**Kick-off: in-car desktop companion robot**

Our client, a consumer brand, wants a small companion for the dashboard. It listens, talks, shows a face on a screen and turns its head to whoever is speaking. The brand sells to motorsport fans and has fixed the look: a racing helmet with a round face, sitting on a tyre that lies flat. We make it under contract, 20,000 a year. It is a mid-priced product, so cost matters, but it mustn't feel loose or rattle.

**Size and mass.** Base no wider than 90 mm, height no more than 120 mm, and the turning head must stay within a 120 mm circle. Under 300 g. The picture must be at least 45 mm across.

**Movement.** It turns at least 80° to either side, and gets there from straight ahead within 1.5 s. It holds its gaze in a 1 g corner. It knows where it faces at power-up, even if someone has turned it by hand, without a search movement. Children will twist the head: 1.5 N m must do no damage, also at the end of travel.

**In the car.** It sits in parked cars from -30 to 85 °C and must stay on the dashboard in a 20 g shock. Power is 5 V, 2 A by USB-C; allow for plug bodies up to 12.35 x 6.5 mm. It must hear both front seats and link to a phone by radio. It needs one real button on the driver's side; left-hand-drive cars come first. No screws or internal wires may show from the seats while it faces ahead.

**Later.** The brand plans a magnetic dashboard mount as an accessory. Leave it something to hold, and a way to stop it turning. A repair desk must be able to open the head while the robot stays on the dashboard.

**Making it.** We are a plastics moulder with a small electronics line. Our moulds can have up to four side slides, but no lifters. Assembly is by hand, with screwdrivers and small presses.

# The design

The face sets the scale. A stock 2.1 inch round panel shows a 53 mm picture. The next common size, 2.8 inch, is a third larger; a 1.6 inch panel shows only about 40 mm and misses the target. With the 2.1 inch panel, a 59 mm cover glass and the swept-back ears, the ears turn on a radius of about 50 mm, a 100 mm circle. With the larger panel and the same proportions it would be about 133 mm, past the limit of 120 mm.

The head turns about one vertical axis. I lean the face back 16° so that it looks up at seated people, and leave out a nodding axis, which nothing in the brief asks for.

**Getting a motor, two bearings and a harness into a tyre**

About 114 g turns with the head. If its centre of mass lies 10 mm off the axis, a 1 g corner asks 0.114 x 9.81 x 0.010 = 0.011 N m. Reaching 100°/s in 0.1 s asks another 0.002 to 0.003 N m. A 10 x 12 x 20 mm geared stepper holds 59 N mm at its shaft. Through a 3:1 gear stage at 90 % that is 0.16 N m at the head, and about 0.06 N m while running. That leaves a factor of four for friction, the twisting wires and the spring that the gears' play calls for.

A motor on the axis would need no gears, but it would block the straight, hidden way for the wires. So the spindle is hollow and the motor stands 20.5 mm in front of it. The harness sets the spindle: its eight-way plug is 9 x 2.8 mm, so the bore is 9.7 x 3.6 mm, the spindle 12 mm and the bearings 12 x 18 x 4 mm.

A flat wheel under the bearings would stack up to about 42 mm: 3.4 for turntable and well, 11.8 for the bearings, 4 for the wheel, 2.3 for plate and screw heads, 20 for the motor. I have 34.6 mm between cup floor and deck top. The height limit would allow the taller base, but it lifts the head by 7 mm, loads the foot more and turns the tyre into a drum. Instead the wheel is a bell: its web is screwed under the spindle, and its 51 teeth stand up round the bearing boss, where a 17-tooth pinion meets them. Both gears are moulded acetal, module 0.6.

There is no clutch. A hand that twists the head pulls the stepper over its poles at about 85 N mm, or 0.26 N m at the head. The tooth force is 85 / 5.1 = 17 N, and 17 / (4 x 0.6 x 0.28) gives 25 MPa; acetal yields at about 65, and still at about 30 at 85 °C. At the end of travel a lug under the turntable meets the end of a trough in the deck, so the gears are bypassed. At 1.5 N m it presses with 1.5 / 0.01575 = 95 N on 1.1 x 4.5 mm, or 19 MPa, which is also below the yield of hot PC-ABS, about 30. The controller stops at 90°, the lug at 95°.

Finding zero against that stop would be the search movement that the brief forbids. So a ring magnet under the wheel turns over a Hall sensor on the base board, which reads the head's own angle at any time. With 190° of travel the harness can simply twist; it is tied at both ends with about 40 mm free between them, and I save a slip ring.

Bearing seats in plastic would open by about 0.07 mm from 20 to 85 °C (18 mm x 65 K x 58 millionths, the plastic's extra growth over steel), and the head would wobble. I turn a steel sleeve with both seats and mould the PC-ABS deck round it. A wave washer preloads the bearings with 18 N. The turntable and its spindle are one moulding in glass-filled nylon. That material shrinks out of round, so the journal is turned afterwards.

**Staying on the dashboard**

Loose, the robot tips below 1 g, since its foot has a radius of 32.5 mm and its centre of mass lies nearly 40 mm up. More ballast can't answer a 20 g shock. A ring of acrylic foam tape can: 49 N on about 1,280 mm², the ring less the screw holes, is 0.04 MPa in shear, and 49 x 40 / 17,500 gives 0.11 MPa at its edge, against about 0.5 that it bears. The tape also hides the base's screws. I keep a 2 mm steel plate in the base as ballast. An opening in the cup's floor leaves it bare for the later magnetic mount, and a tongue of the floor keys the puck.

The tyre is a TPE sleeve with grooves 0.6 mm deep, moulded with four slides. Near the edges of each slide the groove walls lie across its draw; a hard plastic would lock there, while TPE gives way. The sleeve is stretched 2 % over the PC-ABS cup. The USB-C port, 13 x 7 mm, is at the back. The button is on the robot's right, which is the driver's side in a left-hand-drive car. The stretch moves the tread out by about 0.75 mm, and the button is longer by as much, so it stands 1 mm proud. Without that it would be only about 0.3 mm, which its 0.25 mm of travel would nearly use up.

**A head that opens from behind**

The front shell holds the taped glass, the display and two microphones. It widens from rim to seam, so it leaves its mould without slides. The cheek holes would need side action, so they are drilled in a jig. The seam runs at the crease behind the cheeks. The rear shell carries a 28 mm speaker behind slots, closed by its own box.

A moulded bracket between neck and head would creep under its screws in a hot car. On the turntable's short neck I use a stirrup stamped from 2 mm steel. Its front leg carries a moulded frame, which clamps the display and holds the head board; its rear leg props the rear shell, so the head can't nod. Shoulder screws tighten on the steel and not on the plastic. The rear shell's notch for the neck is open toward the seam, so the shell slides off backward with the base shut.

At 20,000 a year, moulds and dies pay for nearly everything. Shells, frame, speaker box, deck and cup are PC-ABS for the heat; the small button and the chromed ring are ABS. Motor, bearings, display, speaker, microphones and connectors are bought.

There is no battery, because 85 °C rules it out. Motor (1.3 W), head electronics (1.8 W) and speaker (up to 2 W) draw about 1 A together at their peaks, and about 4 W in normal use.

**Order of work**

The front shell is filled from behind: display, cushion, microphones, then the frame with board and bracket. The turntable is screwed to the bracket from below, and its spindle goes down through the deck. Washer, lower bearing, wheel, motor and base board follow from underneath. The harness is pushed down through the spindle and tied. The cup, with plate, tyre and button already in it, closes the base with four screws. The rear shell goes on last.

**Against the brief**

- Base: met, 77 mm, about 78.5 with the tyre stretched on and 80 over the button, of 90. Height: met, 108 of 120 mm. Swing: met, about 100 of 120 mm.
- Mass: met, about 250 of 300 g. Picture: met, 53 mm for at least 45.
- Turning: met, 90° each way for 80°; 80° takes 0.8 s plus ramps of 0.1 s, within 1.5 s. Holding at 1 g: met by the motor, 0.011 against 0.16 N m, but the head can swing within the gears' play until it has the spring described below.
- Facing known at power-up: met by the absolute sensor.
- 1.5 N m twist: to be tested. The stop bears it, but the neck's three M2 screws each see 1.5 / (3 x 0.0094) = 53 N sideways, and rely on friction against nylon that may creep under their heads; behind them, only their shanks in 2.3 mm holes and the neck's small oval collar key the bracket. The grip left after creep must be worked out before the turntable's mould is released; under 53 N a screw, the bracket needs a tighter key on the neck. The motor's supplier must confirm that its gearbox bears 85 N mm backward.
- 20 g: met by calculation at room temperature; the tape is to be tested hot.
- -30 to 85 °C: to be tested, above all the display.
- A head that doesn't feel loose: not met, because of the play in the gears (see below).
- Hearing, radio, and a head that doesn't rattle: to be tested.
- USB-C: met, about 1 of 2 A, and 13 x 7 mm for a plug of 12.35 x 6.5. Button side: met, the robot's right.
- Hidden screws and wires: met, all are inside, behind the head or under the tape. Magnetic mount: met by the bare plate and the keyed seat.
- Head service: met, six screws from behind free the rear shell. Mould limits: met, at most four slides (the tyre) and no lifters.
- Assembly by hand: met, with a heated tip in a small press for the studs that hold the plate and the magnet.
- Cost: not costed; parts, moulds and labour must be priced before moulds are ordered.

The last gear stage leaves about 0.7° of play at the head, (0.12 + 0.07) / 15.3 rad, and the motor's gearbox adds its own. From the last stage alone that is 0.0124 x 50 = 0.6 mm at the ears, which a hand feels. Before the moulds for deck and turntable are released, a light spring between the two must take up all this play over the head's whole travel, and the 0.5 mm gap there must grow to hold it. It has to outpull the 0.014 N m of a corner and a start, and the motor has only 0.06 - 0.014 = 0.046 N m left for it; that is under 1 N at the ears, so whether the head then feels firm is to be tried by hand. The model doesn't have this spring yet and still has the 0.5 mm gap.

Two more points stay open. The ballast plate isn't tied to the circuit's ground; the base board needs a spring contact to it, which isn't in the model yet. The display's outline and tail must be confirmed on its supplier's drawing before the front shell's mould is cut.

design.py (build123d, millimetres) builds the pieces and their assembly, and ends with product, the parts list, where each made piece names the folder of its shop programs. Its other words: bodies: what moves as one, the first standing still; joins: how the copies of a body hold; joints: a tree, each at 0 in the pose drawn; holds_by: the pair that keeps a setting, or hand, or load; flexible: thin and springy; stops: copies that meet at the end of a range; couples: gears, screws, belts and cables; cables: drawn only; order: each copy with the way it comes from, and how far; show: about six seconds of the product at work; stands: false if it is held, hung or bolted down; mounted: what a wall, door or bench holds; in_place: wound, tied or threaded where it sits; yearly: how many are made in a year; spec: the ratings, loads, sizes and flows of such a product; drives: what moves each axis; tools: tool points with their payload. Part 1 of 3:

FILE: design.py
"""In-car companion robot: a helmet-shaped head with a round display turns on a base styled as a tyre."""
import functools
import math

from build123d import *


# ---------------------------------------------------------------- general
DRAFT = 0.6  # degrees, on bosses, ribs and hidden walls
WALL, SHOW_RIB_T = 1.6, 1.1  # a rib behind a face that shows is 0.6 of its wall
BOSS_D, PILOT_D, PILOT_DEEP, CLEAR_D, SINK_D = 4.0, 1.6, 5.6, 2.3, 4.4  # for 2 mm thread-forming screws
LEAD_IN, CORNER = 0.3, 0.5  # chamfers that guide a piece in; the radius of moulded inside corners
FIT_SLOT = 0.4  # of two close holes, one is a slot this much longer than wide, which takes up the scatter of their distance

# ---------------------------------------------------------------- head: X across, Y up the face, Z back from the lens
FACE_Y, FACE_Z, FACE_LEAN = -27, 76.7, 16  # the lens's centre, and how far the face leans back
RIM_R, RIM_FLAT_R, NOSE = 31.5, 30.2, 1.7  # the rounded rim: its radius, where its flat ends, its depth
SWELL_LENGTH, BOW_LENGTH = 46, 68  # depth over which the skin swells from the rim, and over which the crown's edge bows
# The skin runs along strakes from the rim to the crease, and on from the crease to the grille. Each row:
# angle from the top at the rim, skew and bow toward the top, swell, flare (degrees), depth of the crease,
# width and depth of the bevel behind the crease, three depths that shape the back.
CROWN = [
    (0, 0, 0, 7.2, 2.0, 48, 0.6, 1.2, 51.5, 58, 59.5),
    (17, 6.8, 1, 6.7, 1.5, 50, 0.6, 1.2, 53.5, 58.5, 59.5),
    (34, 13.2, 2, 7.7, 0.5, 56.5, 0.7, 1.0, 58.5, 61, 60),
]
CHEEK = [
    (34.6, 12.8, 0, 5.7, 2.7, 57, 0.7, 1.0, 59, 61, 60),
    (41, 6.7, 0, 5.3, 4.5, 61.5, 0.9, 1.5, 64, 64.5, 60.5),
    (47, 2.7, 0, 5.3, 8.3, 59, 2.0, 3.0, 63, 67.5, 60.5),
    (53, 2.5, 0, 5.5, 10.8, 47, 1.8, 5.8, 61.5, 67.5, 60.5),
    (60, 2.7, 0, 5.9, 11.4, 27, 1.2, 5.2, 65, 63, 60),
    (70, 1.2, 0, 5.9, 6.9, 22.3, 2.0, 3.2, 48.5, 56.5, 59.5),
    (83, 0, 0, 6.0, 1.8, 19, 1.4, 1.7, 37.5, 52.5, 59),
    (100, 0, 0, 6.4, 1.2, 19.3, 0.6, 1.0, 39.5, 51, 58.5),
    (120, 0, 0, 7.1, 2.8, 17.7, 0.6, 1.0, 41, 49.5, 58.5),
    (140, 0, 0, 6.7, 3.4, 17.5, 0.6, 1.0, 41.5, 49, 58.5),
    (160, 0, 0, 5.6, 2.0, 20, 0.6, 1.0, 30, 49, 58.5),
    (180, 0, 0, 5.5, 2.4, 13, 0.6, 1.0, 24.5, 49, 58.5),
]
BACK_SHARES = (0, 0.07, 0.3, 0.65, 1)  # how far in toward the grille each depth of a row acts
GRILLE_R, GRILLE_Y, BACK_Z = 12, 4, 61.4  # the flat at the back of the head
SLOT_W, SLOT_PITCH, SLOTS, SLOT_FIELD_R = 1.6, 3, 7, 10.8  # sound slots
SHELL_WALL, REAR_WALL, SEAM_GAP, SEAM_LAND = 1.8, 1.7, 0.1, 1.2  # the front shell is rebated to its land
LIP_GAP, LIP_T, LIP_H, LIP_PAD_ANGLE, LIP_PAD_W, LIP_PAD_T = 0.1, 0.95, 1.8, 130, 5.5, 1.8  # the rear shell's lip, and the two pads on it that take its gates
KEEPER_ANGLES, KEEPER_T = (41, 100), 1.3  # ribs in the front shell that grip the lip from inside
GATE_FLAT_W, GATE_FLAT_L = 4.4, 1.3  # a flat under the chin, where the front shell's gate is cut off
LENS_D, LENS_T, LENS_PLAY, TAPE_T, ACTIVE_D = 59, 1, 0.2, 0.5, 53
DISPLAY_D, DISPLAY_T, TAB_W, TAB_ROOT_W, TAB_Y = 55.9, 2.3, 14, 26, 30.3  # a stock 2.1 inch 360 x 360 panel; the tab carries its driver chip
TAB_RELIEF_R, TAB_KEY_R, TAB_KEY_ANGLE = 31.4, 29.4, 22  # room for the tab and its flex's fold, and a rib on each flank
LEDGE_R, LEDGE_Z, LEDGE_T = 27.4, LENS_T + TAPE_T, 1.5  # the lens is taped on its front, and the display is clamped to its back
CUSHION_R, CUSHION_W, CUSHION_T, CUSHION_SQUEEZE = 27.5, 4, 2, 0.6
MIC_ANGLE, MIC_Z, MIC_PORT_D = 145.5, 7.4, 1.8  # cheek holes
MIC_D, MIC_H, BOOT_D, BOOT_H, BOOT_LIP, MIC_PAD, MIC_RIB, BOOT_SQUEEZE = 4, 1.5, 6.2, 2.6, 0.3, 2.1, 1.1, 0.15
MESH_SUNK, MESH_L, MESH_T, MESH_HOLE_D, MIC_DUCT_D, DRILL_POINT = 0.3, 0.8, 0.1, 0.35, 1.3, 118
FRAME_Z, FRAME_R, FRAME_WINDOW_R, FRAME_EAR_R = 9, 28.2, 14, 2.3
FRAME_SCREW_R, FRAME_SCREW_ANGLES = 30.2, (30, 150, 210, 330)
UPPER_POST, LOWER_POST, POST_END, POST_D, POST_CORE_D = (19.5, 20.5), (18.5, -18), 38, 4.8, 2.4  # four posts of the frame carry the rear shell and set the seam
WELL_WALL, WELL_FLOOR = 1.2, 1.6  # screw wells
FLEX_W, FLEX_Y = 9, 22.5  # notch for the display's flex
HEAD_BOARD_Z, HEAD_BOARD_T, HEAD_BOARD_R, HEAD_BOARD_LOW = 15, 1.2, 26, -20
HEAD_BOARD_HOLES = [(21.5, -3), (-21.5, -3), (10.5, 18.5)]
HEAD_SOCKETS = {"harness": (0, -15.5, 180), "left mic": (-14, -11, 180), "right mic": (14, -11, 180), "speaker": (-17.5, 11.5, 0), "touch": (-10.5, 18.5, 0)}  # x, y and turn; unturned, pin 1 lies toward -X
FLEX_SOCKET_Y, RADIO_Y = 16.3, 2
SPEAKER_D, SPEAKER_H, SPEAKER_RIM, SPEAKER_RIM_H, SPEAKER_SHEET = 28, 5, 2, 0.6, 0.5
SPEAKER_TRAY, SPEAKER_FLOOR, SPEAKER_CUP, SPEAKER_VENT = 2.6, 22, 13.5, 2.2
SEAT_Z, GASKET_W, GASKET_T, GASKET_SQUEEZE, SEAT_WALL, SEAT_WALL_H = 57, 3, 2, 0.65, 1.1, 3  # the speaker's seat; foam and rubber are drawn free, into what squeezes them
BOX_FLOOR_Z, BOX_WALL, BOX_EAR_Z, BOX_SCREW_X, BOX_LEAD_D = 40, 1.4, 49.3, 18.5, 1.8
LEAD_LOOP_R = 10  # the speaker lead's service loop
FOIL_T = 0.15  # antenna and touch foil

# ---------------------------------------------------------------- neck and turntable
DECK_Z = 37.2
TABLE_R, TABLE_T, TABLE_EDGE = 19.6, 1.8, 0.3
NECK_R, NECK_Z, NECK_WALL, NECK_PLAY = 12.7, 44, 1.3, 0.7
OPENING_Z, OPENING_IN, OPENING_OUT = 40.5, 19, 40  # the rear shell's notch for the neck
NECK_SCREW_R, NECK_SCREW_ANGLES, NECK_BOSS_D, NECK_FLOOR = 9.4, (30, 150, 270), 6, 1.8
COLLAR_L, COLLAR_W, COLLAR_Z, COLLAR_PLAY = 13, 9.2, 46.6, 0.15  # rises through the neck bracket: it locates that, and keeps the harness off its edge
NECK_THREAD_D, NECK_PIN_D, NECK_PIN_PLAY = 2, 2, 0.2  # the pin holds the bracket in place until the shoulder screws locate it
BRACKET_T, BRACKET_BEND_R, BRACKET_W, BRACKET_WAIST, BRACKET_EDGE = 2, 1.5, 22, 16, 3.2  # neck bracket
LEG_SCREW_X, FRONT_LEG_Y, REAR_LEG_Y, REAR_LEG_Z = 8, -21, -12.2, 47.4  # its screws, in the head's frame
STEP_D, STEP_L, STEP_PLAY, STEP_THREAD_L, STEP_HEAD_D, STEP_HEAD_H = 3, 2.4, 0.02, 2.5, 4.5, 1  # shoulder screws: they tighten on the steel, so they stay tight when the plastic creeps
STEP_SQUEEZE, CRUSH_H, CRUSH_W, CRUSH_ANGLES = 0.15, 0.3, 0.4, (90, 210, 330)  # crush ribs on the frame's two bosses stand higher than the shoulders, so the head has no end play; the screws are drawn on them, before they squeeze them
TIE_W, TIE_T, TIE_HEAD, TIE_POST_W, TIE_POST_T, BUNDLE_D = 2.5, 1, (4.4, 3.6, 4.6), 3, 1.6, 2.4  # a cable tie holds each end of the harness
NECK_TIE_Z, BOARD_TIE_R, BOARD_HOLE_D = 49.6, 8, 10
SPINDLE_D, SPINDLE_SHOULDER_D, SPINDLE_END, SPINDLE_FLAT, FLAT_ANGLE = 12, 14, 20.4, 5.2, 50
JOURNAL_D, LATHE_STOCK = SPINDLE_D + 0.03, 0.2  # both inner rings are pressed on and both outer rings slide in, so no pressing force goes through the balls
YAW, YAW_STOP = 90, 95  # the controller's range, and the hard stops
LUG_ANGLE, LUG_IN, LUG_OUT, LUG_Z, TROUGH_WALL, TROUGH_UNDER = 14, 13.5, 18, 33.8, 1.2, 31.8  # the turntable's stop lug and its trough in the deck bear 2 N m
BORE_L, BORE_W, BORE_CORNER, BORE_D = 9.7, 3.6, 1, 4.8  # passes the harness's 9 x 2.8 plug with its wires trailing
GEAR_SCREW_Y, GEAR_PILOT_D, GEAR_CLEAR_D = 4.15, 1.35, 1.9
BEARING_D, BEARING_W, BEARING_INNER_D, BEARING_SHIELD_D, BALL_D, BALL_PITCH_D = 18, 4, 14.2, 16.2, 1.6, 15  # 6701ZZ
UPPER_BEARING_Z, LOWER_BEARING_Z, SEAT_D = 29.8, 22, BEARING_D + 0.01  # H7
SLEEVE_D, SLEEVE_GROOVE_W, SLEEVE_GROOVE_DEEP = 20.4, 2, 0.5  # steel, so the seats keep their fit from -30 to 85 C
WAVE_OD, WAVE_ID, WAVE_T, WAVE_H, WAVE_PRELOAD = 17.7, 15.3, 0.3, 0.5, 0.5  # 18 N on both bearings; pulled up, the head stops on it after 0.2; drawn free, higher than its room

# ---------------------------------------------------------------- drive
MODULE, WHEEL_TEETH, PINION_TEETH, BACKLASH, PRESSURE_ANGLE = 0.6, 51, 17, 0.12, 20
CENTRES = MODULE * (WHEEL_TEETH + PINION_TEETH) / 2 + 0.1  # opened for the scatter of the mouldings: the mesh bears -0.26 to +0.3, and all plays and run-outs add up to 0.2
WHEEL_Z, WHEEL_W, BELL_R, BELL_WALL = 27.3, 4, 13.8, 1.4
MAGNET_D, MAGNET_BORE, MAGNET_H, MAGNET_PLAY, SENSOR_R = 20, 14, 1.5, 0.1, 10.5  # a ring magnetised across; the angle sensor under its edge sees 48 mT upright and 15 mT along the rim
SPIGOT_WALL, STUD_D, STUD_ANGLES, STUD_HEAD_D, STUD_HEAD_H = 1, 2, (0, 120, 240), 3.6, 0.5  # they centre and hold the magnet; the first stud stands in its notch and keeps it from turning
MOTOR_Z, MOTOR_W, MOTOR_H, MOTOR_GEARS, MOTOR_L = 23, 12, 10, 9, 20  # 10 mm geared stepper, N20 face
SHAFT_D, SHAFT_FLAT, SHAFT_L, SHAFT_FLAT_L, MOTOR_BOSS_D, MOTOR_BOSS_H, MOTOR_SCREW_X = 3, 2.5, 9.5, 8, 4, 0.8, 4.5
PLATE_T, PLATE_L, PLATE_W, PLATE_CORNER, PLATE_SCREW_X, PLATE_PIN_X, PLATE_PIN_D, PLATE_PLAY = 1, 36, 11, 2, 10.5, 15, 1.5, 0.05
PINION_W, PINION_HUB_D, PINION_HUB_L, PINION_PRESS = 4.8, 5.2, 2.4, 0.08

# ---------------------------------------------------------------- base
TYRE_R, TYRE_LOW = 38.5, 0.3
TREAD_LOW, TREAD_HIGH = 5, 30.2  # where the shoulders begin
LOWER_SHOULDER = [(38.0, 2.0), (36.8, TYRE_LOW)]  # (radius, height): a point on the arc, and its end
UPPER_SHOULDER = [(37.95, 33.1), (36.3, 35.4)]
SIDEWALL = [(36.15, 35.4), (35.1, 36.5), (33.7, 37.1)]
BEAD_R, BEAD_LOW, BEAD_EDGE, FOOT_BEAD_R = 32.95, 34.4, 36.4, 34.2
PITCHES, TREAD_MID, GROOVE_DEEP, TREAD_START = 17, 18.5, 0.6, 32
# The tread's upper half, unrolled: (along the tread from the middle of a long groove, height over the middle line)
LONG_GROOVE = [(8.2, 1), (-8.2, 7.9), (-12.9, 16.9), (-10.5, 16.9), (-6.8, 9.4), (8.8, 2.9)]
LONG_HOOK_X, LONG_HOOK_W, LONG_HOOK_END = 9, 1.7, -0.2
SHORT_GROOVE, SHORT_GROOVE_X = [(3.2, 7.6), (-1.6, 9.6), (-4.1, 14.4), (-2.1, 14.4), (-0.4, 11.2), (3.9, 9.4)], -1.4
KIDNEY, KIDNEY_W, KIDNEY_X = [(-0.4, 1.1), (0.1, 0.4), (0.3, -0.5)], 1.4, -1.4
DECK_R, DECK_T, DECK_EDGE, DECK_SKIRT_Z = 32.85, 1.8, 0.6, 31.2  # the skirt ends below the tyre's bead, where its gate's stub has 0.9 of room
RING_R, RING_W, RING_PLAY, RING_TAB_W, RING_TAB_H = 21.4, 1.3, 0.1, 3, 2.4
TABLE_GAP, BOSS_R, BOSS_ROOT, SHOULDER_R, HAUNCH_R = 0.5, 11.6, WALL / 2, 8.1, 15.5  # well, bearing boss and the radius at its root
GUARD_X, GUARD_FRONT, GUARD_BACK, GUARD_W, GUARD_H = 12.4, 21.4, 28, 1.2, 0.7  # a raised U behind the head
BUTTON_D, BUTTON_PROUD, BUTTON_PLAY, BUTTON_TRAVEL, BUTTON_LASH = 9, 1, 0.2, 0.25, 0.3  # stands out of the tread on the robot's right
BUTTON_FLANGE_D, BUTTON_FLANGE_T, BUTTON_WALL, BUTTON_STEM_D, BUTTON_LAND = 11.4, 1, 1.2, 2.6, 1.6  # the tread's grooves stop short of its hole
SWITCH_W, SWITCH_H, SWITCH_BODY_L, SWITCH_L, SWITCH_AXIS_H, SWITCH_KEY_D, SWITCH_KEY_L = 7.5, 7.1, 3.45, 6.8, 4, 3.5, 1.26  # PTS645, angled
BASE_BOARD_Z, BASE_BOARD_T, BASE_BOARD_R, TONGUE_W, TONGUE_R, SWITCH_TAB_W = 12.4, 1.6, 24, 29, 33.4, 12
BASE_BOARD_HOLES = [(19.5, -6), (-19.5, -6), (11, 24.5)]
HARNESS_SOCKET, MOTOR_SOCKET = (16.5, 6), (13.5, -13)
USB_W, USB_H, USB_L, USB_Y, PORT_W, PORT_H, PORT_CORNER = 8.94, 3.26, 7.35, 33.8, 13, 7, 1  # USB-C socket, and relief for the standard's largest plug, 12.35 x 6.5
CUP_R, CUP_LOW, CUP_TOP, CUP_CORNER, TYRE_STRETCH = 36.4, 1, 31.8, 1.8, 0.75  # the tyre is stretched over the cup
CUP_SCREW_R, CUP_SCREW_ANGLES, CUP_BOSS_Z, CUP_SOCKET, RIB_T = 28.6, (30, 150, 210, 330), 28, 1, 1
KEY_W, KEY_H, KEY_PLAY = 3, 2, 0.1  # a tooth in the tyre keeps its port over the cup's
BALLAST_R, BALLAST_T, BALLAST_NOTCH, MOTOR_ROOM, MOTOR_RECESS = 31.5, 2, 9, 1, 0.5
STAKE_R, STAKE_ANGLES, STAKE_D, STAKE_HEAD_D, STAKE_HEAD_H = 27.3, (90, 240, 300), 2.4, 4, 0.9
MOUNT_SEAT_D, MOUNT_KEY_W, MOUNT_KEY_Y = 46, 17, -13  # keyed seat for the puck of a magnetic dashboard mount, an accessory: its magnets touch the bare plate
FOOT_R, FOOT_W = 32.5, 7.5
SH_PITCH, SH_DEEP, SH_TALL, SH_MATED, SH_GRIP = 1, 2.9, 4.25, 6.3, 0.03  # JST SH plugs and sockets

# ---------------------------------------------------------------- worked out
FACE = Plane((0, FACE_Y, FACE_Z), x_dir=(-1, 0, 0), z_dir=(0, math.cos(math.radians(FACE_LEAN)), -math.sin(math.radians(FACE_LEAN))))
SLOPE = math.tan(math.radians(DRAFT))
FRAME_BACK, DISPLAY_Z = FRAME_Z + WALL, LEDGE_Z + LEDGE_T
LIP_OUT, LIP_IN = SEAM_LAND + LIP_GAP, SEAM_LAND + LIP_GAP + LIP_T
WELL_D, STEP_FLOAT, STEP_SEAT_Z = SINK_D + 2 * WELL_WALL, (STEP_L - WELL_FLOOR) / 2, FRAME_BACK - STEP_L - STEP_SQUEEZE
SPEAKER_Z = SEAT_Z - GASKET_T + GASKET_SQUEEZE
BOX_MOUTH_Z = SPEAKER_Z - SPEAKER_RIM_H - SPEAKER_SHEET
DECK_UNDER, TABLE_UNDER = DECK_Z - DECK_T, DECK_Z - TABLE_T
WELL_Z = TABLE_UNDER - TABLE_GAP
WELL_UNDER = WELL_Z - WALL
WEB_Z, SPRING_SEAT_Z, SLEEVE_Z = SPINDLE_END - WALL, LOWER_BEARING_Z + BEARING_W + WAVE_H, LOWER_BEARING_Z + 0.2
SLEEVE_L, MAGNET_Z = WELL_Z - SLEEVE_Z, WEB_Z - MAGNET_H
STUD_END = MAGNET_Z - STUD_HEAD_H * (STUD_HEAD_D / STUD_D) ** 2  # before staking
PINION_Z = MOTOR_Z + SHAFT_L - SHAFT_FLAT_L
TIE_POST_Y, TIE_POST_Z = (COLLAR_W - TIE_POST_T) / 2 - 0.2, NECK_TIE_Z + TIE_W
BASE_BOARD_TOP = BASE_BOARD_Z + BASE_BOARD_T
BUTTON_Z = BASE_BOARD_TOP + SWITCH_AXIS_H
BUTTON_X = math.sqrt((CUP_R - (CUP_TOP - BUTTON_Z) * SLOPE - WALL) ** 2 - (BUTTON_FLANGE_D / 2) ** 2) - BUTTON_LASH - BUTTON_FLANGE_T  # where it stands on the switch's key
HARNESS_WAY = math.degrees(math.atan2(*HARNESS_SOCKET[::-1]))
PORT_Z = BASE_BOARD_Z - USB_H / 2
CUP_FLOOR = CUP_LOW + WALL
ON_BASE = (Align.CENTER, Align.CENTER, Align.MIN)
UNDER_TOP = (Align.CENTER, Align.CENTER, Align.MAX)


def polar(r, angle):
    return r * math.cos(math.radians(angle)), r * math.sin(math.radians(angle))


FRAME_SCREWS = [polar(FRAME_SCREW_R, a) for a in FRAME_SCREW_ANGLES]
CUP_SCREWS = [polar(CUP_SCREW_R, a) for a in CUP_SCREW_ANGLES]
NECK_SCREWS = [polar(NECK_SCREW_R, a) for a in NECK_SCREW_ANGLES]
STAKES = [polar(STAKE_R, a) for a in STAKE_ANGLES]
STUDS = [polar(MAGNET_D / 2 + MAGNET_PLAY + (STUD_D / 2 if k else 0), a) for k, a in enumerate(STUD_ANGLES)]
FRONT_LEG_SCREWS, REAR_LEG_SCREWS = ([(side * LEG_SCREW_X, y) for side in (1, -1)] for y in (FRONT_LEG_Y, REAR_LEG_Y))
POSTS = [(side * x, y) for x, y in (UPPER_POST, LOWER_POST) for side in (1, -1)]
WELLS = [*((at, POST_END, SINK_D) for at in POSTS), *((at, REAR_LEG_Z + STEP_FLOAT, STEP_HEAD_D + 0.3) for at in REAR_LEG_SCREWS)]
BOX_SCREWS = [(side * BOX_SCREW_X, GRILLE_Y) for side in (1, -1)]
PLATE_SCREWS = [(side * PLATE_SCREW_X, -CENTRES) for side in (1, -1)]
GEAR_SCREWS = [(0, side * GEAR_SCREW_Y) for side in (1, -1)]


# ---------------------------------------------------------------- features that many pieces share
def outline(points, plane=Plane.XZ):
    """A closed sketch of straight lines; on XZ, the half section of a turned shape. A point's third number rounds that corner."""
    with BuildSketch(plane) as sketch:
        with BuildLine():
            Polyline(*(point[:2] for point in points), close=True)
        make_face()
        for x, y, r in (point for point in points if len(point) == 3):
            fillet(sketch.vertices().sort_by_distance((x, y, 0))[0], r)
    return sketch.sketch


def both_sides(side):
    """A closed sketch from the corners of its right half."""
    return outline([*side, *((-x, *rest) for x, *rest in side[::-1])], Plane.XY)


def pin(at, d, tip, root, slope=SLOPE):
    """A drafted boss, or the core pin of a hole: d across at the height tip, growing toward root."""
    length = abs(root - tip)
    plane = Plane((*at, tip), x_dir=(1, 0, 0), z_dir=(0, 0, root - tip))
    return Solid.make_cone(d / 2, d / 2 + length * slope, length, plane) if slope else Solid.make_cylinder(d / 2, length, plane)


def boss(at, d, tip, root):
    """A drafted boss on a flat wall, rounded at its root."""
    length = abs(root - tip)
    foot = d / 2 + length * SLOPE
    section = outline([(0, 0), (d / 2, 0), (foot, length, CORNER), (foot + CORNER + 0.1, length), (foot + CORNER + 0.1, length + 0.3), (0, length + 0.3)])
    return Plane((*at, tip), x_dir=(1, 0, 0), z_dir=(0, 0, root - tip)) * Solid.revolve(section.face(), 360, Axis.Z)


def pilot(at, mouth, way, d=PILOT_D, deep=PILOT_DEEP):
    """The hole for a thread-forming screw, with its lead-in."""
    section = outline([(0, -1), (d / 2 + LEAD_IN, -1), (d / 2 + LEAD_IN, 0), (d / 2, LEAD_IN), (d / 2 - deep * SLOPE, deep), (0, deep)])
    return Plane((*at, mouth), x_dir=(1, 0, 0), z_dir=(0, 0, way)) * Solid.revolve(section.face(), 360, Axis.Z)


def hole_and_slot(hole, slot, d, z, deep):
    """Two close fits in a row along X: the round hole locates, and the slot only keeps the piece from turning."""
    with BuildPart() as fits:
        with BuildSketch(Plane.XY.offset(z)):
            with Locations(hole):
                Circle(d / 2)
            with Locations(slot):
                SlotCenterToCenter(FIT_SLOT, d)
        extrude(amount=deep)
    return fits.part


def rib(x0, x1, thick, tip, root, angle=0):
    """A drafted rib that runs out from x0 to x1, turned about Z."""
    grow = abs(root - tip) * SLOPE
    ends = [Pos((x0 + x1) / 2, 0, z) * Wire.make_rect(x1 - x0 + 2 * g, thick + 2 * g) for z, g in ((tip, 0), (root, grow))]
    return Rot(0, 0, angle) * Solid.make_loft(ends, ruled=True)


def sector(inner, outer, low, high, half_angle):
    """A part of a ring, centred on +Y."""
    return Rot(0, 0, 90 - half_angle) * Solid.revolve(outline([(inner, low), (outer, low), (outer, high), (inner, high)]).face(), 2 * half_angle, Axis.Z)


def gear_outline(teeth, gap_at):
    """Involute spur teeth, with the middle of a gap at the angle gap_at."""
    pitch_r = MODULE * teeth / 2
    base_r, root_r, tip_r = pitch_r * math.cos(math.radians(PRESSURE_ANGLE)), pitch_r - 1.25 * MODULE, pitch_r + MODULE
    involute = lambda r: math.degrees(math.tan(a := math.acos(min(base_r / r, 1))) - a)
    half = lambda r: 90 / teeth - math.degrees(BACKLASH / 4 / pitch_r) + involute(pitch_r) - involute(r)
    flank = (root_r, pitch_r, tip_r) if root_r > base_r else (base_r, pitch_r, tip_r)
    with BuildSketch() as sketch:
        with BuildLine():
            for k in range(teeth):
                middle = gap_at + (k + 0.5) * 360 / teeth
                for side in (-1, 1):
                    ThreePointArc(*(polar(r, middle + side * half(r)) for r in flank))
                    if root_r < base_r:
                        Line(polar(root_r, middle + side * half(base_r)), polar(base_r, middle + side * half(base_r)))
                Line(polar(tip_r, middle - half(tip_r)), polar(tip_r, middle + half(tip_r)))
                Line(polar(root_r, middle + half(root_r)), polar(root_r, middle + 360 / teeth - half(root_r)))
        make_face()
    return sketch.sketch


# ---------------------------------------------------------------- the head's skin
def mirrored(row):
    return (-row[0], -row[1], -row[2], *row[3:])


def faired(rows):
    """Twice as many strakes, on a cubic B-spline over the rows."""
    rows = [[2 * a - b for a, b in zip(rows[0], rows[1])], *rows, [2 * a - b for a, b in zip(rows[-1], rows[-2])]]
    mix = lambda first, weights: tuple(sum(w * v for w, v in zip(weights, column)) / sum(weights) for column in zip(*rows[first:first + len(weights)]))
    return [mix(k // 2, (1, 23, 23, 1) if k % 2 else (1, 4, 1)) for k in range(2 * len(rows) - 5)]


CROWN_STRAKES = faired([*map(mirrored, CROWN[:0:-1]), *CROWN])
CHEEK_STRAKES = faired([*CHEEK, *((360 + row[0], *row[1:]) for row in map(mirrored, CHEEK[-2::-1]))])
BACK_STRAKES = [*CROWN_STRAKES[len(CROWN_STRAKES) // 2:-1], *CHEEK_STRAKES, *CROWN_STRAKES[1:len(CROWN_STRAKES) // 2]]


def skin(strake, z, inset=0.0):
    """The point of the front shell's skin on that strake at depth z, or inset toward the face's axis."""
    angle, skew, bow, swell, flare = strake[:5]
    swollen, along = 1 - max(1 - z / SWELL_LENGTH, 0) ** 3, z / BOW_LENGTH
    y, x = polar(RIM_R + swell * swollen + z * math.tan(math.radians(flare)) - inset, angle - skew * swollen - bow * 6.75 * along * (1 - along) ** 2)
    return Vector(x, y, z)


def radius(point):
    return math.hypot(point.X, point.Y)


def crease(strake, inset=0.0, back=0.0):
    return skin(strake, strake[5], inset) + Vector(0, 0, back)


CHIN = crease(CHEEK_STRAKES[len(CHEEK_STRAKES) // 2])


def gate_flat():
    return Solid.make_box(GATE_FLAT_W, 1, GATE_FLAT_L, Plane((-GATE_FLAT_W / 2, CHIN.Y - 0.03, CHIN.Z - GATE_FLAT_L - 0.05)))


def bezier(poles, t):
    return poles[0] if len(poles) == 1 else bezier([a + (b - a) * t for a, b in zip(poles, poles[1:])], t)


def back_skin(strake, t):
    """The rear shell's outside on that strake: t runs from the bevel to the grille."""
    start = crease(strake, strake[6], strake[7])
    end = Vector(0, GRILLE_Y) + Vector(start.X, start.Y).normalized() * GRILLE_R
    return bezier([Vector(start.X + (end.X - start.X) * share, start.Y + (end.Y - start.Y) * share, z) for share, z in zip(BACK_SHARES, (start.Z, *strake[8:], BACK_Z))], t)


def lip_tip(strake, inset):
    return skin(strake, strake[5] - LIP_H, inset)


def back_offset(strake, t):
    """One wall under the rear shell's outside, square to it."""
    k, point = BACK_STRAKES.index(strake), back_skin(strake, t)
    if t == 1:
        return point - Vector(0, 0, REAR_WALL)
    along = (back_skin(strake, t + 0.05) - point).normalized()
    across = back_skin(BACK_STRAKES[(k + 1) % len(BACK_STRAKES)], t) - back_skin(BACK_STRAKES[k - 1], t)
    inward = along.cross(Vector(-point.Y, point.X)).normalized()
    return point + inward * REAR_WALL / max(abs(inward.dot(along.cross(across).normalized())), 0.75)


def back_inside(strake, t):
    """The rear shell's inside: drawn in where it would stand wider than the lip, so that it has draft."""
    tip, first = lip_tip(strake, LIP_IN), back_offset(strake, 0)
    excess = radius(first) - radius(tip) + 5 * SLOPE * (first.Z - tip.Z)
    return back_offset(strake, t) - Vector(tip.X, tip.Y).normalized() * max(excess, 0) * (1 - t) ** 2


def front_ring(point):
    """A section of the front shell: crown and cheeks, with the crown's step between them on each side."""
    crown, cheeks = [point(s) for s in CROWN_STRAKES], [point(s) for s in CHEEK_STRAKES]
    spline = lambda points: Edge.make_spline(points, parameters=list(range(len(points))))
    return Wire([spline(crown), Edge.make_line(crown[-1], cheeks[0]), spline(cheeks), Edge.make_line(cheeks[-1], crown[0])])


def back_ring(point):
    return Wire([Edge.make_spline([point(s) for s in BACK_STRAKES], periodic=True, parameters=list(range(len(BACK_STRAKES) + 1)))])


def lofted(*bands):
    """A solid whose faces are lofts through rings, band after band, with a crease between bands and a flat at each end."""
    faces = [face for rings in bands for face in Shell.make_loft(rings, ruled=len(rings) == 2).faces()]
    return Solid(Shell([*faces, Face(bands[0][0]), Face(bands[-1][-1])])).fix()


def front_rings(first_z, inset, short=0.0):
    return [front_ring(lambda s: skin(s, first_z + (s[5] - short - first_z) * k / 8, inset)) for k in range(9)]


@functools.cache
def front_bands():
    """From the lens outward: rim, skin, the land at the seam, the two faces of its rebate, and the inside."""
    rebate = LIP_H + 2 * SEAM_GAP
    outside, inside = front_rings(NOSE, 0), front_rings(DISPLAY_Z, SHELL_WALL, rebate)[::-1]
    seam = [outside[-1], front_ring(lambda s: crease(s, SEAM_LAND)), front_ring(lambda s: skin(s, s[5] - rebate, SEAM_LAND)), inside[0]]
    nose = [front_ring(lambda s: bezier([skin(s, 0, RIM_R - RIM_FLAT_R), skin(s, 0), skin(s, NOSE)], k / 4)) for k in range(4)]
    return [*nose, outside[0]], outside, *([a, b] for a, b in zip(seam, seam[1:])), inside


@functools.cache
def rear_bands():
    """From the grille forward: back, bevel, land, the lip's three faces, and the inside."""
    outside = [back_ring(lambda s: back_skin(s, 1 - k / 10)) for k in range(11)]
    inside = [back_ring(lambda s: back_inside(s, k / 10)) for k in range(11)]
    seam = [outside[-1],
            back_ring(lambda s: crease(s, 0, SEAM_GAP)),
            back_ring(lambda s: crease(s, LIP_OUT, SEAM_GAP)),
            back_ring(lambda s: lip_tip(s, LIP_OUT)),
            back_ring(lambda s: lip_tip(s, LIP_IN)),
            inside[0]]
    return outside, *([a, b] for a, b in zip(seam, seam[1:])), inside


@functools.cache
def front_half_wall():
    """All that lies within the middle of the front shell's wall; it trims bosses and pockets."""
    return lofted([front_ring(lambda s: skin(s, z, SHELL_WALL / 2)) for z in (2.2, 5, 8, 11, 14)])


@functools.cache
def rear_half_wall():
    rings = [back_ring(lambda s: (back_skin(s, k / 10) + back_inside(s, k / 10)) / 2) for k in range(11)]
    return lofted([back_ring(lambda s: skin(s, 5, 2 * SHELL_WALL)), rings[0]], rings)


def mic_plane(side):
    """At a cheek hole: Z points out of the skin, Y runs back along it."""
    a, b = next((a, b) for a, b in zip(CHEEK_STRAKES, CHEEK_STRAKES[1:]) if b[0] > MIC_ANGLE)
    strake = [p + (q - p) * (MIC_ANGLE - a[0]) / (b[0] - a[0]) for p, q in zip(a, b)]
    flip = lambda v: Vector(side * v.X, v.Y, v.Z)
    across = Vector(-math.cos(math.radians(MIC_ANGLE)), math.sin(math.radians(MIC_ANGLE)))
    normal = across.cross(skin(strake, MIC_Z + 1) - skin(strake, MIC_Z - 1))
    return Plane(flip(skin(strake, MIC_Z)), x_dir=flip(across) * side, z_dir=flip(normal))


# ---------------------------------------------------------------- head
def strake_at(angle):
    return min(CHEEK_STRAKES, key=lambda strake: abs(strake[0] - angle))


def fins(strake, section, thick, tip, root):
    """A drafted rib on that strake and its mirror image, from their section in radius and depth."""
    with BuildPart() as fin:
        extrude(outline(section), amount=thick, both=True)
        add(rib(0, 2 * RIM_R, thick, tip, root), mode=Mode.INTERSECT)
    angle = math.degrees(math.atan2(crease(strake).X, crease(strake).Y))
    return [Rot(0, 0, 90 + side * angle) * fin.part for side in (1, -1)]


def keepers(strake):
    """Ribs behind the rebate: the rear shell's lip is pushed in between them and the land, so the seam can neither step nor buzz."""
    seam, tip, root = strake[5], lip_tip(strake, LIP_IN), back_inside(strake, 0)
    face = lambda z: radius(tip) + (radius(root) - radius(tip)) * (z - tip.Z) / (root.Z - tip.Z) - 0.01
    in_wall = lambda z: radius(skin(strake, z, SHELL_WALL - 0.3))
    back = lambda z: face(seam) - KEEPER_T - (seam - z) * SLOPE
    foot, top = next(z for z in range(int(seam), 0, -1) if in_wall(z) < back(z)), seam - 0.5
    section = [(in_wall(tip.Z - 0.5), tip.Z - 0.5), (face(tip.Z - 0.3), tip.Z - 0.3), (face(top - LEAD_IN), top - LEAD_IN), (face(top) - LEAD_IN, top), (back(top), top), (back(foot), foot)]
    return fins(strake, section, SHOW_RIB_T, top, foot)


@functools.cache
def front_shell_inside():
    """Four screw bosses, which also centre the display, each tied to the wall by a thin rib; two ribs beside the display's tab; a pad between two ribs for each microphone; and the lip's keepers."""
    with BuildPart() as features:
        for at, angle in zip(FRAME_SCREWS, FRAME_SCREW_ANGLES):
            add(pin(at, BOSS_D, FRAME_Z, LEDGE_Z))
            add(rib(FRAME_SCREW_R, FRAME_SCREW_R + 6, SHOW_RIB_T, FRAME_Z - 0.5, LEDGE_Z, angle))
        add([rib(TAB_KEY_R, RIM_R + 3, SHOW_RIB_T, DISPLAY_Z + DISPLAY_T, LEDGE_Z, 90 + side * TAB_KEY_ANGLE) for side in (1, -1)])
        for side in (1, -1):
            for y, draft in ((-BOOT_D - 2, 0.1), (BOOT_D / 2 + 0.4, 0)):
                inner, outer, pad, tip = BOOT_D / 2 - BOOT_SQUEEZE - draft, BOOT_D / 2 + MIC_RIB + draft, -MIC_PAD, -MIC_PAD - BOOT_H + 0.4
                with BuildSketch(mic_plane(side) * Pos(0, y) * Plane.XZ.location):
                    Polygon((-outer, 1), (-outer, tip), (-inner, tip), (-inner, pad), (inner, pad), (inner, tip), (outer, tip), (outer, 1), align=None)
            loft(ruled=True)
        add(front_half_wall(), mode=Mode.INTERSECT)
        add([pilot(at, FRAME_Z, -1, deep=FRAME_Z - DISPLAY_Z - 0.1) for at in FRAME_SCREWS], mode=Mode.SUBTRACT)
        add([fin for angle in KEEPER_ANGLES for fin in keepers(strake_at(angle))])
    return features.part


@functools.cache
def lens_seat():
    seat_r = LENS_D / 2 + LENS_PLAY
    with BuildPart() as seat:
        revolve(outline([(0, -1), (seat_r + LEAD_IN, -1), (seat_r + LEAD_IN, 0), (seat_r + 0.02, LEAD_IN), (seat_r, LEDGE_Z), (LEDGE_R, LEDGE_Z), (LEDGE_R - 0.02, DISPLAY_Z), (0, DISPLAY_Z)]), Axis.Z)
    return seat.part


def tab_relief():
    return sector(LEDGE_R + 1, TAB_RELIEF_R, DISPLAY_Z, DISPLAY_Z + DISPLAY_T, TAB_KEY_ANGLE - 4)


def mic_port():
    """A cheek hole: its mouth seats the mesh cap, and a narrower duct leads on to the microphone."""
    seat = -MESH_SUNK - MESH_L
    step = seat - (MIC_PORT_D - MIC_DUCT_D) / 2 / math.tan(math.radians(DRILL_POINT / 2))
    section = outline([(0, 1), (MIC_PORT_D / 2, 1), (MIC_PORT_D / 2, seat), (MIC_DUCT_D / 2, step), (MIC_DUCT_D / 2, -MIC_PAD - 0.3), (0, -MIC_PAD - 0.3)])
    return Solid.revolve(section.face(), 360, Axis.Z)


@functools.cache
def make_front_shell():
    with BuildPart() as shell:
        add(lofted(*front_bands()))
        add(gate_flat())
        add(tab_relief(), mode=Mode.SUBTRACT)
        add(front_shell_inside())
        add(lens_seat(), mode=Mode.SUBTRACT)
        add([mic_plane(side) * mic_port() for side in (1, -1)], mode=Mode.SUBTRACT)
    return shell.part


def lip_pads():
    """They bring the lip up to the wall's thickness where the gates feed it."""
    strake = strake_at(LIP_PAD_ANGLE)
    tip, end = lip_tip(strake, LIP_OUT + LIP_PAD_T), back_inside(strake, 0.17)
    section = [(radius(tip), tip.Z - 0.1), (radius(tip) + LIP_PAD_T - 0.4, tip.Z - 0.1), (radius(tip) + LIP_PAD_T - 0.4, tip.Z + LIP_H + 2), (radius(tip) - (end.Z - tip.Z) * SLOPE, end.Z)]
    return fins(strake, section, LIP_PAD_W, tip.Z - 0.1, end.Z)


@functools.cache
def rear_shell_inside():
    """The screw wells, two ring ribs that seat and centre the speaker, two bosses for its box, and the lip's pads."""
    seat_r, wall_r, top = SPEAKER_D / 2 - SPEAKER_RIM, SPEAKER_D / 2 + 0.2, BACK_Z + 8
    with BuildPart() as features:
        with BuildSketch(Plane.XZ.shift_origin((0, 0, 0)).offset(-GRILLE_Y)):
            for r, tip in ((seat_r, SEAT_Z), (wall_r, SEAT_Z - SEAT_WALL_H)):
                grow = 2 * (top - tip) * SLOPE
                Polygon((r, tip), (r + SEAT_WALL, tip), (r + SEAT_WALL + grow, top), (r - grow, top), align=None)
        revolve(axis=Axis((0, GRILLE_Y, 0), (0, 0, 1)))
        add([pin(at, sink + 2 * WELL_WALL, z, top) for at, z, sink in WELLS])
        add([pin(at, BOSS_D, BOX_EAR_Z + BOX_WALL, top) for at in BOX_SCREWS])
        add(rear_half_wall(), mode=Mode.INTERSECT)
        add([pilot(at, BOX_EAR_Z + BOX_WALL, 1, deep=PILOT_DEEP + 0.4) for at in BOX_SCREWS], mode=Mode.SUBTRACT)
        add(lip_pads())
    return features.part


@functools.cache
def rear_shell_outside():
    """Sound slots and the screws' counterbores."""
    with BuildPart() as cuts:
        with BuildSketch(Plane.XY.offset(BACK_Z - REAR_WALL)):
            for k in range(SLOTS):
                y = (k - (SLOTS - 1) / 2) * SLOT_PITCH
                with Locations((0, GRILLE_Y + y)):
                    SlotOverall(2 * math.sqrt((SLOT_FIELD_R - SLOT_W / 2) ** 2 - y * y) + SLOT_W, SLOT_W)
        extrude(amount=REAR_WALL + 1)
        add([pin(at, sink, z + WELL_FLOOR, BACK_Z + 8) for at, z, sink in WELLS])
        add([pin(at, CLEAR_D, POST_END, POST_END + WELL_FLOOR, slope=0) for at in POSTS])
        add(hole_and_slot(*REAR_LEG_SCREWS, STEP_D + STEP_PLAY, REAR_LEG_Z + STEP_FLOAT, WELL_FLOOR))
    return cuts.part


def neck_opening():
    """Round behind the neck and open toward the seam, so that the rear shell comes off with the head in its place. It also airs the head."""
    centre, r = FACE.to_local_coords(Vector(0, 0, OPENING_Z)).Z, NECK_R + NECK_PLAY
    mouth = r + 2 * (centre - FRAME_Z) * SLOPE
    with BuildPart() as notch:
        with BuildSketch(Plane.XZ.offset(OPENING_IN)):
            with BuildLine():
                Polyline((r, centre), (mouth, FRAME_Z), (-mouth, FRAME_Z), (-r, centre))
                ThreePointArc((-r, centre), (0, centre + r - 0.1), (r, centre))
            make_face()
        extrude(amount=OPENING_OUT - OPENING_IN)
    return notch.part


@functools.cache
def make_rear_shell():
    with BuildPart() as shell:
        add(lofted(*rear_bands()))
        add(rear_shell_inside())
        add(rear_shell_outside(), mode=Mode.SUBTRACT)
        add(neck_opening(), mode=Mode.SUBTRACT)
    return shell.part


def make_cover_lens():
    with BuildPart() as lens:
        Cylinder(LENS_D / 2, LENS_T, align=ON_BASE)
        fillet(lens.edges().sort_by(Axis.Z)[0], 0.4)
    return lens.part


def flat_ring(outer_r, width, thick):
    with BuildPart() as ring:
        with BuildSketch():
            Circle(outer_r)
            Circle(outer_r - width, mode=Mode.SUBTRACT)
        extrude(amount=thick)
    return ring.part


def make_lens_tape():
    return flat_ring(LENS_D / 2, (LENS_D - ACTIVE_D) / 2, TAPE_T)


def make_display():
    with BuildPart() as display:
        with BuildSketch():
            Circle(DISPLAY_D / 2)
            add(both_sides([(TAB_ROOT_W / 2, math.sqrt(DISPLAY_D ** 2 - TAB_ROOT_W ** 2) / 2 - 0.05), (TAB_W / 2, TAB_Y)]))
        extrude(amount=DISPLAY_T)
    return display.part


def make_display_cushion():
    return flat_ring(CUSHION_R, CUSHION_W, CUSHION_T)


def make_mic_boot():
    """Its face is glued all round to the pad behind the cheek hole; it stretches over the microphone."""
    grip_r, back = MIC_D / 2 - 0.1, BOOT_LIP - BOOT_H
    with BuildPart() as boot:
        revolve(outline([(MIC_DUCT_D / 2, 0), (BOOT_D / 2 - LEAD_IN, 0), (BOOT_D / 2, -LEAD_IN), (BOOT_D / 2, -BOOT_H), (grip_r + 0.1, -BOOT_H), (grip_r - 0.15, back - 0.05), (grip_r, back + 0.1),
                         (grip_r, back + MIC_H), (MIC_DUCT_D / 2, back + MIC_H)]), Axis.Z)
    return boot.part


def make_microphone():
    with BuildPart() as microphone:
        Cylinder(MIC_D / 2, MIC_H, align=UNDER_TOP)
        fillet(microphone.edges().sort_by(Axis.Z)[-1], 0.25)
        Cylinder(0.4, 0.5, align=UNDER_TOP, mode=Mode.SUBTRACT)  # sound port
    return microphone.part


def make_mic_mesh():
    """A thin cup with a perforated end."""
    r = MIC_PORT_D / 2 - 0.02
    with BuildPart() as mesh:
        revolve(outline([(0, 0), (r, 0), (r, -MESH_L), (r - MESH_T, -MESH_L), (r - MESH_T, -MESH_T), (0, -MESH_T)]), Axis.Z)
        with Locations((0, 0), *(polar(0.5, a) for a in range(0, 360, 60))):
            Hole(MESH_HOLE_D / 2)
    return mesh.part


def foil(strakes, front, back):
    """A flex circuit stuck to the inside of the front shell."""
    with BuildPart() as flex:
        for k in range(4):
            z = front + (back - front) * k / 3
            with BuildSketch(Plane.XY.offset(z)):
                with BuildLine():
                    faces = [[(p.X, p.Y) for p in (skin(s, z, SHELL_WALL + inset) for s in strakes)] for inset in (0.03, 0.03 + FOIL_T)]
                    for points in faces:
                        Spline(*points)
                    for end in (0, -1):
                        Line(faces[0][end], faces[1][end])
                make_face()
        loft()
    return flex.part


def make_touch_foil():
    return foil(CROWN_STRAKES[1:-1], 20, 42)


def make_antenna():
    return foil(CHEEK_STRAKES[3:7], 12, 38)

def make_head_frame():
    press_z, press_r = DISPLAY_Z + DISPLAY_T + CUSHION_T - CUSHION_SQUEEZE, CUSHION_R - CUSHION_W / 2
    with BuildPart() as frame:
        with BuildSketch(Plane.XY.offset(FRAME_Z)):
            Circle(FRAME_R)
            for angle in FRAME_SCREW_ANGLES:
                with Locations(polar(FRAME_SCREW_R - FRAME_EAR_R, angle)):
                    SlotCenterToCenter(2 * FRAME_EAR_R, 2 * FRAME_EAR_R, rotation=angle)
            with Locations(POSTS):
                Circle(POST_D / 2 + 1.2)
            Circle(FRAME_WINDOW_R, mode=Mode.SUBTRACT)
            with Locations((0, FLEX_Y)):
                SlotOverall(FLEX_W, 3, mode=Mode.SUBTRACT)
            with Locations(FRAME_SCREWS):
                Circle(CLEAR_D / 2, mode=Mode.SUBTRACT)
        extrude(amount=WALL)
        revolve(outline([(press_r - 0.45, press_z), (press_r + 1.15, press_z), (press_r + 1.2, FRAME_Z), (press_r - 0.5, FRAME_Z)]), Axis.Z)  # stiffens the frame, and presses the cushion
        add([pin(at, POST_D + 0.6, press_z, FRAME_Z) for at in POSTS if at[1] < 0])  # eyes in that ring, round the lower posts' cores
        add([pin(at, STEP_HEAD_D + 1.5, STEP_SEAT_Z + CRUSH_H, FRAME_Z) for at in FRONT_LEG_SCREWS])
        add([Pos(*at) * rib(STEP_D / 4, STEP_HEAD_D / 2 + 0.2, CRUSH_W, STEP_SEAT_Z, STEP_SEAT_Z + CRUSH_H, angle) for at in FRONT_LEG_SCREWS for angle in CRUSH_ANGLES])
        add(hole_and_slot(*FRONT_LEG_SCREWS, STEP_D + STEP_PLAY, STEP_SEAT_Z, FRAME_BACK - STEP_SEAT_Z), mode=Mode.SUBTRACT)
        add([boss(at, POST_D, POST_END, FRAME_BACK) for at in POSTS])
        add([boss(at, BOSS_D, HEAD_BOARD_Z, FRAME_BACK) for at in HEAD_BOARD_HOLES])
        add(pin((0, FRONT_LEG_Y), NECK_PIN_D - NECK_PIN_PLAY, FRAME_BACK + BRACKET_T, FRAME_BACK))
        add(frame_post_cores(), mode=Mode.SUBTRACT)
        add([pilot(at, POST_END, -1) for at in POSTS], mode=Mode.SUBTRACT)
        add([pilot(at, HEAD_BOARD_Z, -1, deep=HEAD_BOARD_Z - FRAME_Z) for at in HEAD_BOARD_HOLES], mode=Mode.SUBTRACT)
    return frame.part


def frame_post_cores():
    return [pin(at, POST_CORE_D, POST_END - PILOT_DEEP, LEDGE_Z) for at in POSTS]


def bracket_bend(depth):
    """The axis of a bend of the neck bracket, at that depth behind the lens: its y in the product's frame, and its height up the face."""
    z, lean = NECK_Z + BRACKET_T + BRACKET_BEND_R, math.radians(FACE_LEAN)
    y = FACE_Y + (depth + (z - FACE_Z) * math.sin(lean)) / math.cos(lean)
    return y, FACE.to_local_coords(Vector(0, y, z)).Y


FRONT_BEND, REAR_BEND = bracket_bend(FRAME_BACK + BRACKET_T + BRACKET_BEND_R), bracket_bend(REAR_LEG_Z - BRACKET_T - BRACKET_BEND_R)


def bracket_foot():
    """The flat that lies on the neck, from bend to bend."""
    rear = REAR_BEND[0]
    return both_sides([(BRACKET_W / 2, FRONT_BEND[0]), (BRACKET_W / 2, rear - 4.3, 2), (BRACKET_WAIST / 2, rear - 1, 2), (BRACKET_WAIST / 2, rear)])


def bracket_front_leg():
    return both_sides([(BRACKET_W / 2, FRONT_BEND[1]), (BRACKET_W / 2, FRONT_LEG_Y + BRACKET_EDGE, 2)])


def bracket_rear_leg():
    low = REAR_BEND[1]
    with BuildSketch() as leg:
        add(both_sides([(BRACKET_WAIST / 2, low), (BRACKET_WAIST / 2, low + 1.2, 2), (BRACKET_W / 2, low + 3.7, 2), (BRACKET_W / 2, REAR_LEG_Y + BRACKET_EDGE, 2)]))
        with Locations((0, GRILLE_Y)):
            Circle(SPEAKER_D / 2 + 1, mode=Mode.SUBTRACT)  # clears the speaker's box
    return leg.sketch


def make_neck_bracket():
    """A stirrup on the neck: its front leg carries the frame, and its rear leg props the rear shell, so the head can't nod on it.
    The shell slides along the rear screws' shoulders, so the scatter of the bends doesn't reach the seam."""
    axis_z = NECK_Z + BRACKET_T + BRACKET_BEND_R
    with BuildPart() as bracket:
        with BuildSketch(Plane.XY.offset(NECK_Z)):
            add(bracket_foot())
            SlotOverall(COLLAR_L + COLLAR_PLAY, COLLAR_W + COLLAR_PLAY, mode=Mode.SUBTRACT)
            with Locations(NECK_SCREWS):  # tapped M2
                Circle(NECK_THREAD_D / 2, mode=Mode.SUBTRACT)
        extrude(amount=BRACKET_T)
        for (y, _), wide, way in ((FRONT_BEND, BRACKET_W, -1), (REAR_BEND, BRACKET_WAIST, 1)):
            with BuildSketch(Plane((0, y, NECK_Z + BRACKET_T / 2), x_dir=(1, 0, 0), z_dir=(0, way, 0))):
                Rectangle(wide, BRACKET_T)
            revolve(axis=Axis((0, y, axis_z), (way, 0, 0)), revolution_arc=90 - way * FACE_LEAN)
        for leg, depth, holes in ((bracket_front_leg(), FRAME_BACK, [(0, FRONT_LEG_Y), *FRONT_LEG_SCREWS]), (bracket_rear_leg(), REAR_LEG_Z - BRACKET_T, REAR_LEG_SCREWS)):
            with BuildSketch(FACE.offset(depth)):
                add(leg)
                with Locations(holes):  # two tapped M2 in each leg, and a hole for the frame's pin
                    Circle(NECK_PIN_D / 2, mode=Mode.SUBTRACT)
            extrude(amount=BRACKET_T, dir=FACE.z_dir)
    return bracket.part


def make_cable_tie():
    """Drawn shut round the harness, which runs along Z, and round the post or bridge on its +Y side; its tail is cut off."""
    with BuildPart() as tie:
        with BuildSketch():
            with Locations((0, TIE_POST_T / 2)):
                RectangleRounded(TIE_POST_W + 2 * TIE_T, BUNDLE_D + TIE_POST_T + 2 * TIE_T, TIE_T)
                Rectangle(TIE_POST_W, BUNDLE_D + TIE_POST_T, mode=Mode.SUBTRACT)
        extrude(amount=TIE_W / 2, both=True)
        with Locations((0, -(BUNDLE_D + TIE_T + TIE_HEAD[1]) / 2)):  # the head, and its way for the tail
            Box(*TIE_HEAD)
            Box(TIE_HEAD[0], 2 * TIE_T, TIE_W + 0.4, mode=Mode.SUBTRACT)
    return tie.part


def head_board_outline():
    with BuildSketch() as board:
        Circle(HEAD_BOARD_R)
        with Locations((0, (FLEX_Y - 0.5 + HEAD_BOARD_LOW) / 2)):
            Rectangle(2 * HEAD_BOARD_R + 2, FLEX_Y - 0.5 - HEAD_BOARD_LOW, mode=Mode.INTERSECT)
        with Locations(POSTS):
            Circle(POST_D / 2 + 1, mode=Mode.SUBTRACT)
    return board.sketch


def make_head_board():
    with BuildPart() as board:
        extrude(head_board_outline(), amount=HEAD_BOARD_T)
        with Locations(HEAD_BOARD_HOLES):
            Hole(1.1)
    return board.part


def make_speaker_basket():
    a, b, g, t = SPEAKER_D / 2 - SPEAKER_RIM - 0.8, SPEAKER_FLOOR / 2, -SPEAKER_RIM_H, SPEAKER_SHEET
    with BuildPart() as basket:
        revolve(outline([(0, -SPEAKER_TRAY), (b, -SPEAKER_TRAY), (a, g), (SPEAKER_D / 2, g), (SPEAKER_D / 2, g - t), (a + t, g - t), (b + 0.4, -SPEAKER_TRAY - t), (0, -SPEAKER_TRAY - t)]), Axis.Z)
        with PolarLocations((SPEAKER_CUP + SPEAKER_FLOOR) / 4, 6):
            Hole(SPEAKER_VENT / 2)
        with Locations((0, 0, -SPEAKER_H)):
            Cylinder(SPEAKER_CUP / 2, SPEAKER_H - SPEAKER_TRAY, align=ON_BASE)  # the magnet in its cup
        fillet(basket.edges().group_by(Axis.Z)[0], 0.5)
        with Locations((0, -(SPEAKER_FLOOR + SPEAKER_CUP) / 4, -SPEAKER_TRAY - t)):
            Box(5, 3.6, 0.8, align=UNDER_TOP)  # solder tags
    return basket.part


def make_speaker_cone():
    a, g, c, roll, low = SPEAKER_D / 2 - SPEAKER_RIM, -SPEAKER_RIM_H, 5, 2, -SPEAKER_TRAY + 0.6
    with BuildPart() as cone:
        with BuildSketch(Plane.XZ):  # roll, cone and dome, and the gasket on the rim
            with BuildLine():
                for up in (0, 0.25):
                    ThreePointArc((a - 0.8, g + up), (a - 0.8 - roll / 2, g + up + 0.2), (a - 0.8 - roll, g + up))
                    Line((a - 0.8 - roll, g + up), (c, low + up))
                    ThreePointArc((c, low + up), (c / 2, low + up + 0.9), (0, low + up + 1.2))
                Polyline((a - 0.8, g), (SPEAKER_D / 2, g), (SPEAKER_D / 2, 0), (a, 0), (a, g + 0.25), (a - 0.8, g + 0.25))
                Line((0, low + 1.2), (0, low + 1.45))
            make_face()
        revolve(axis=Axis.Z)
    return cone.part


def make_speaker_gasket():
    return flat_ring(SPEAKER_D / 2, GASKET_W, GASKET_T)


def make_speaker_box():
    """Closes the room behind the speaker, and presses its rim on the gasket."""
    r, ear_top = SPEAKER_D / 2, BOX_EAR_Z + BOX_WALL
    with BuildPart() as box:
        with BuildSketch(Plane.XZ) as section:
            Polygon((0, BOX_FLOOR_Z), (r - 0.2, BOX_FLOOR_Z), (r, ear_top), (r - 0.06, BOX_MOUTH_Z), (r - BOX_WALL, BOX_MOUTH_Z), (r - BOX_WALL - 0.25, BOX_FLOOR_Z + BOX_WALL), (0, BOX_FLOOR_Z + BOX_WALL), align=None)
            off_axis = section.vertices().filter_by(lambda v: v.X > 0 and v.Y < BOX_EAR_Z).sort_by(Axis.Y)
            fillet(off_axis[1], 0.8)
            fillet(section.vertices().filter_by(lambda v: v.X > 0).sort_by(Axis.Y)[0], 0.8 + BOX_WALL)
        revolve(axis=Axis.Z)
        with BuildSketch(Plane.XY.offset(BOX_EAR_Z)):
            SlotCenterToCenter(2 * BOX_SCREW_X, 6)
            Circle(r - BOX_WALL / 2, mode=Mode.SUBTRACT)
            with GridLocations(2 * BOX_SCREW_X, 0, 2, 1):
                Circle(CLEAR_D / 2, mode=Mode.SUBTRACT)
        extrude(amount=BOX_WALL)
        with Locations((0, -(SPEAKER_FLOOR + SPEAKER_CUP) / 4, BOX_FLOOR_Z)):
            Cylinder(BOX_LEAD_D / 2, BOX_WALL, align=ON_BASE, mode=Mode.SUBTRACT)
    return box.part


# ---------------------------------------------------------------- yaw joint
def bore_section(grow=0.0):
    with BuildSketch() as section:
        RectangleRounded(BORE_L + grow, BORE_W + grow, BORE_CORNER + grow / 2)
        Circle((BORE_D + grow) / 2)
    return section.sketch


def harness_bore(more=0.0):
    """The way through the spindle; it widens upward."""
    with BuildPart() as bore:
        loft([Pos(0, 0, z) * bore_section(more + 2 * (z - SPINDLE_END) * SLOPE) for z in (SPINDLE_END, COLLAR_Z)], ruled=True)
    return bore.part
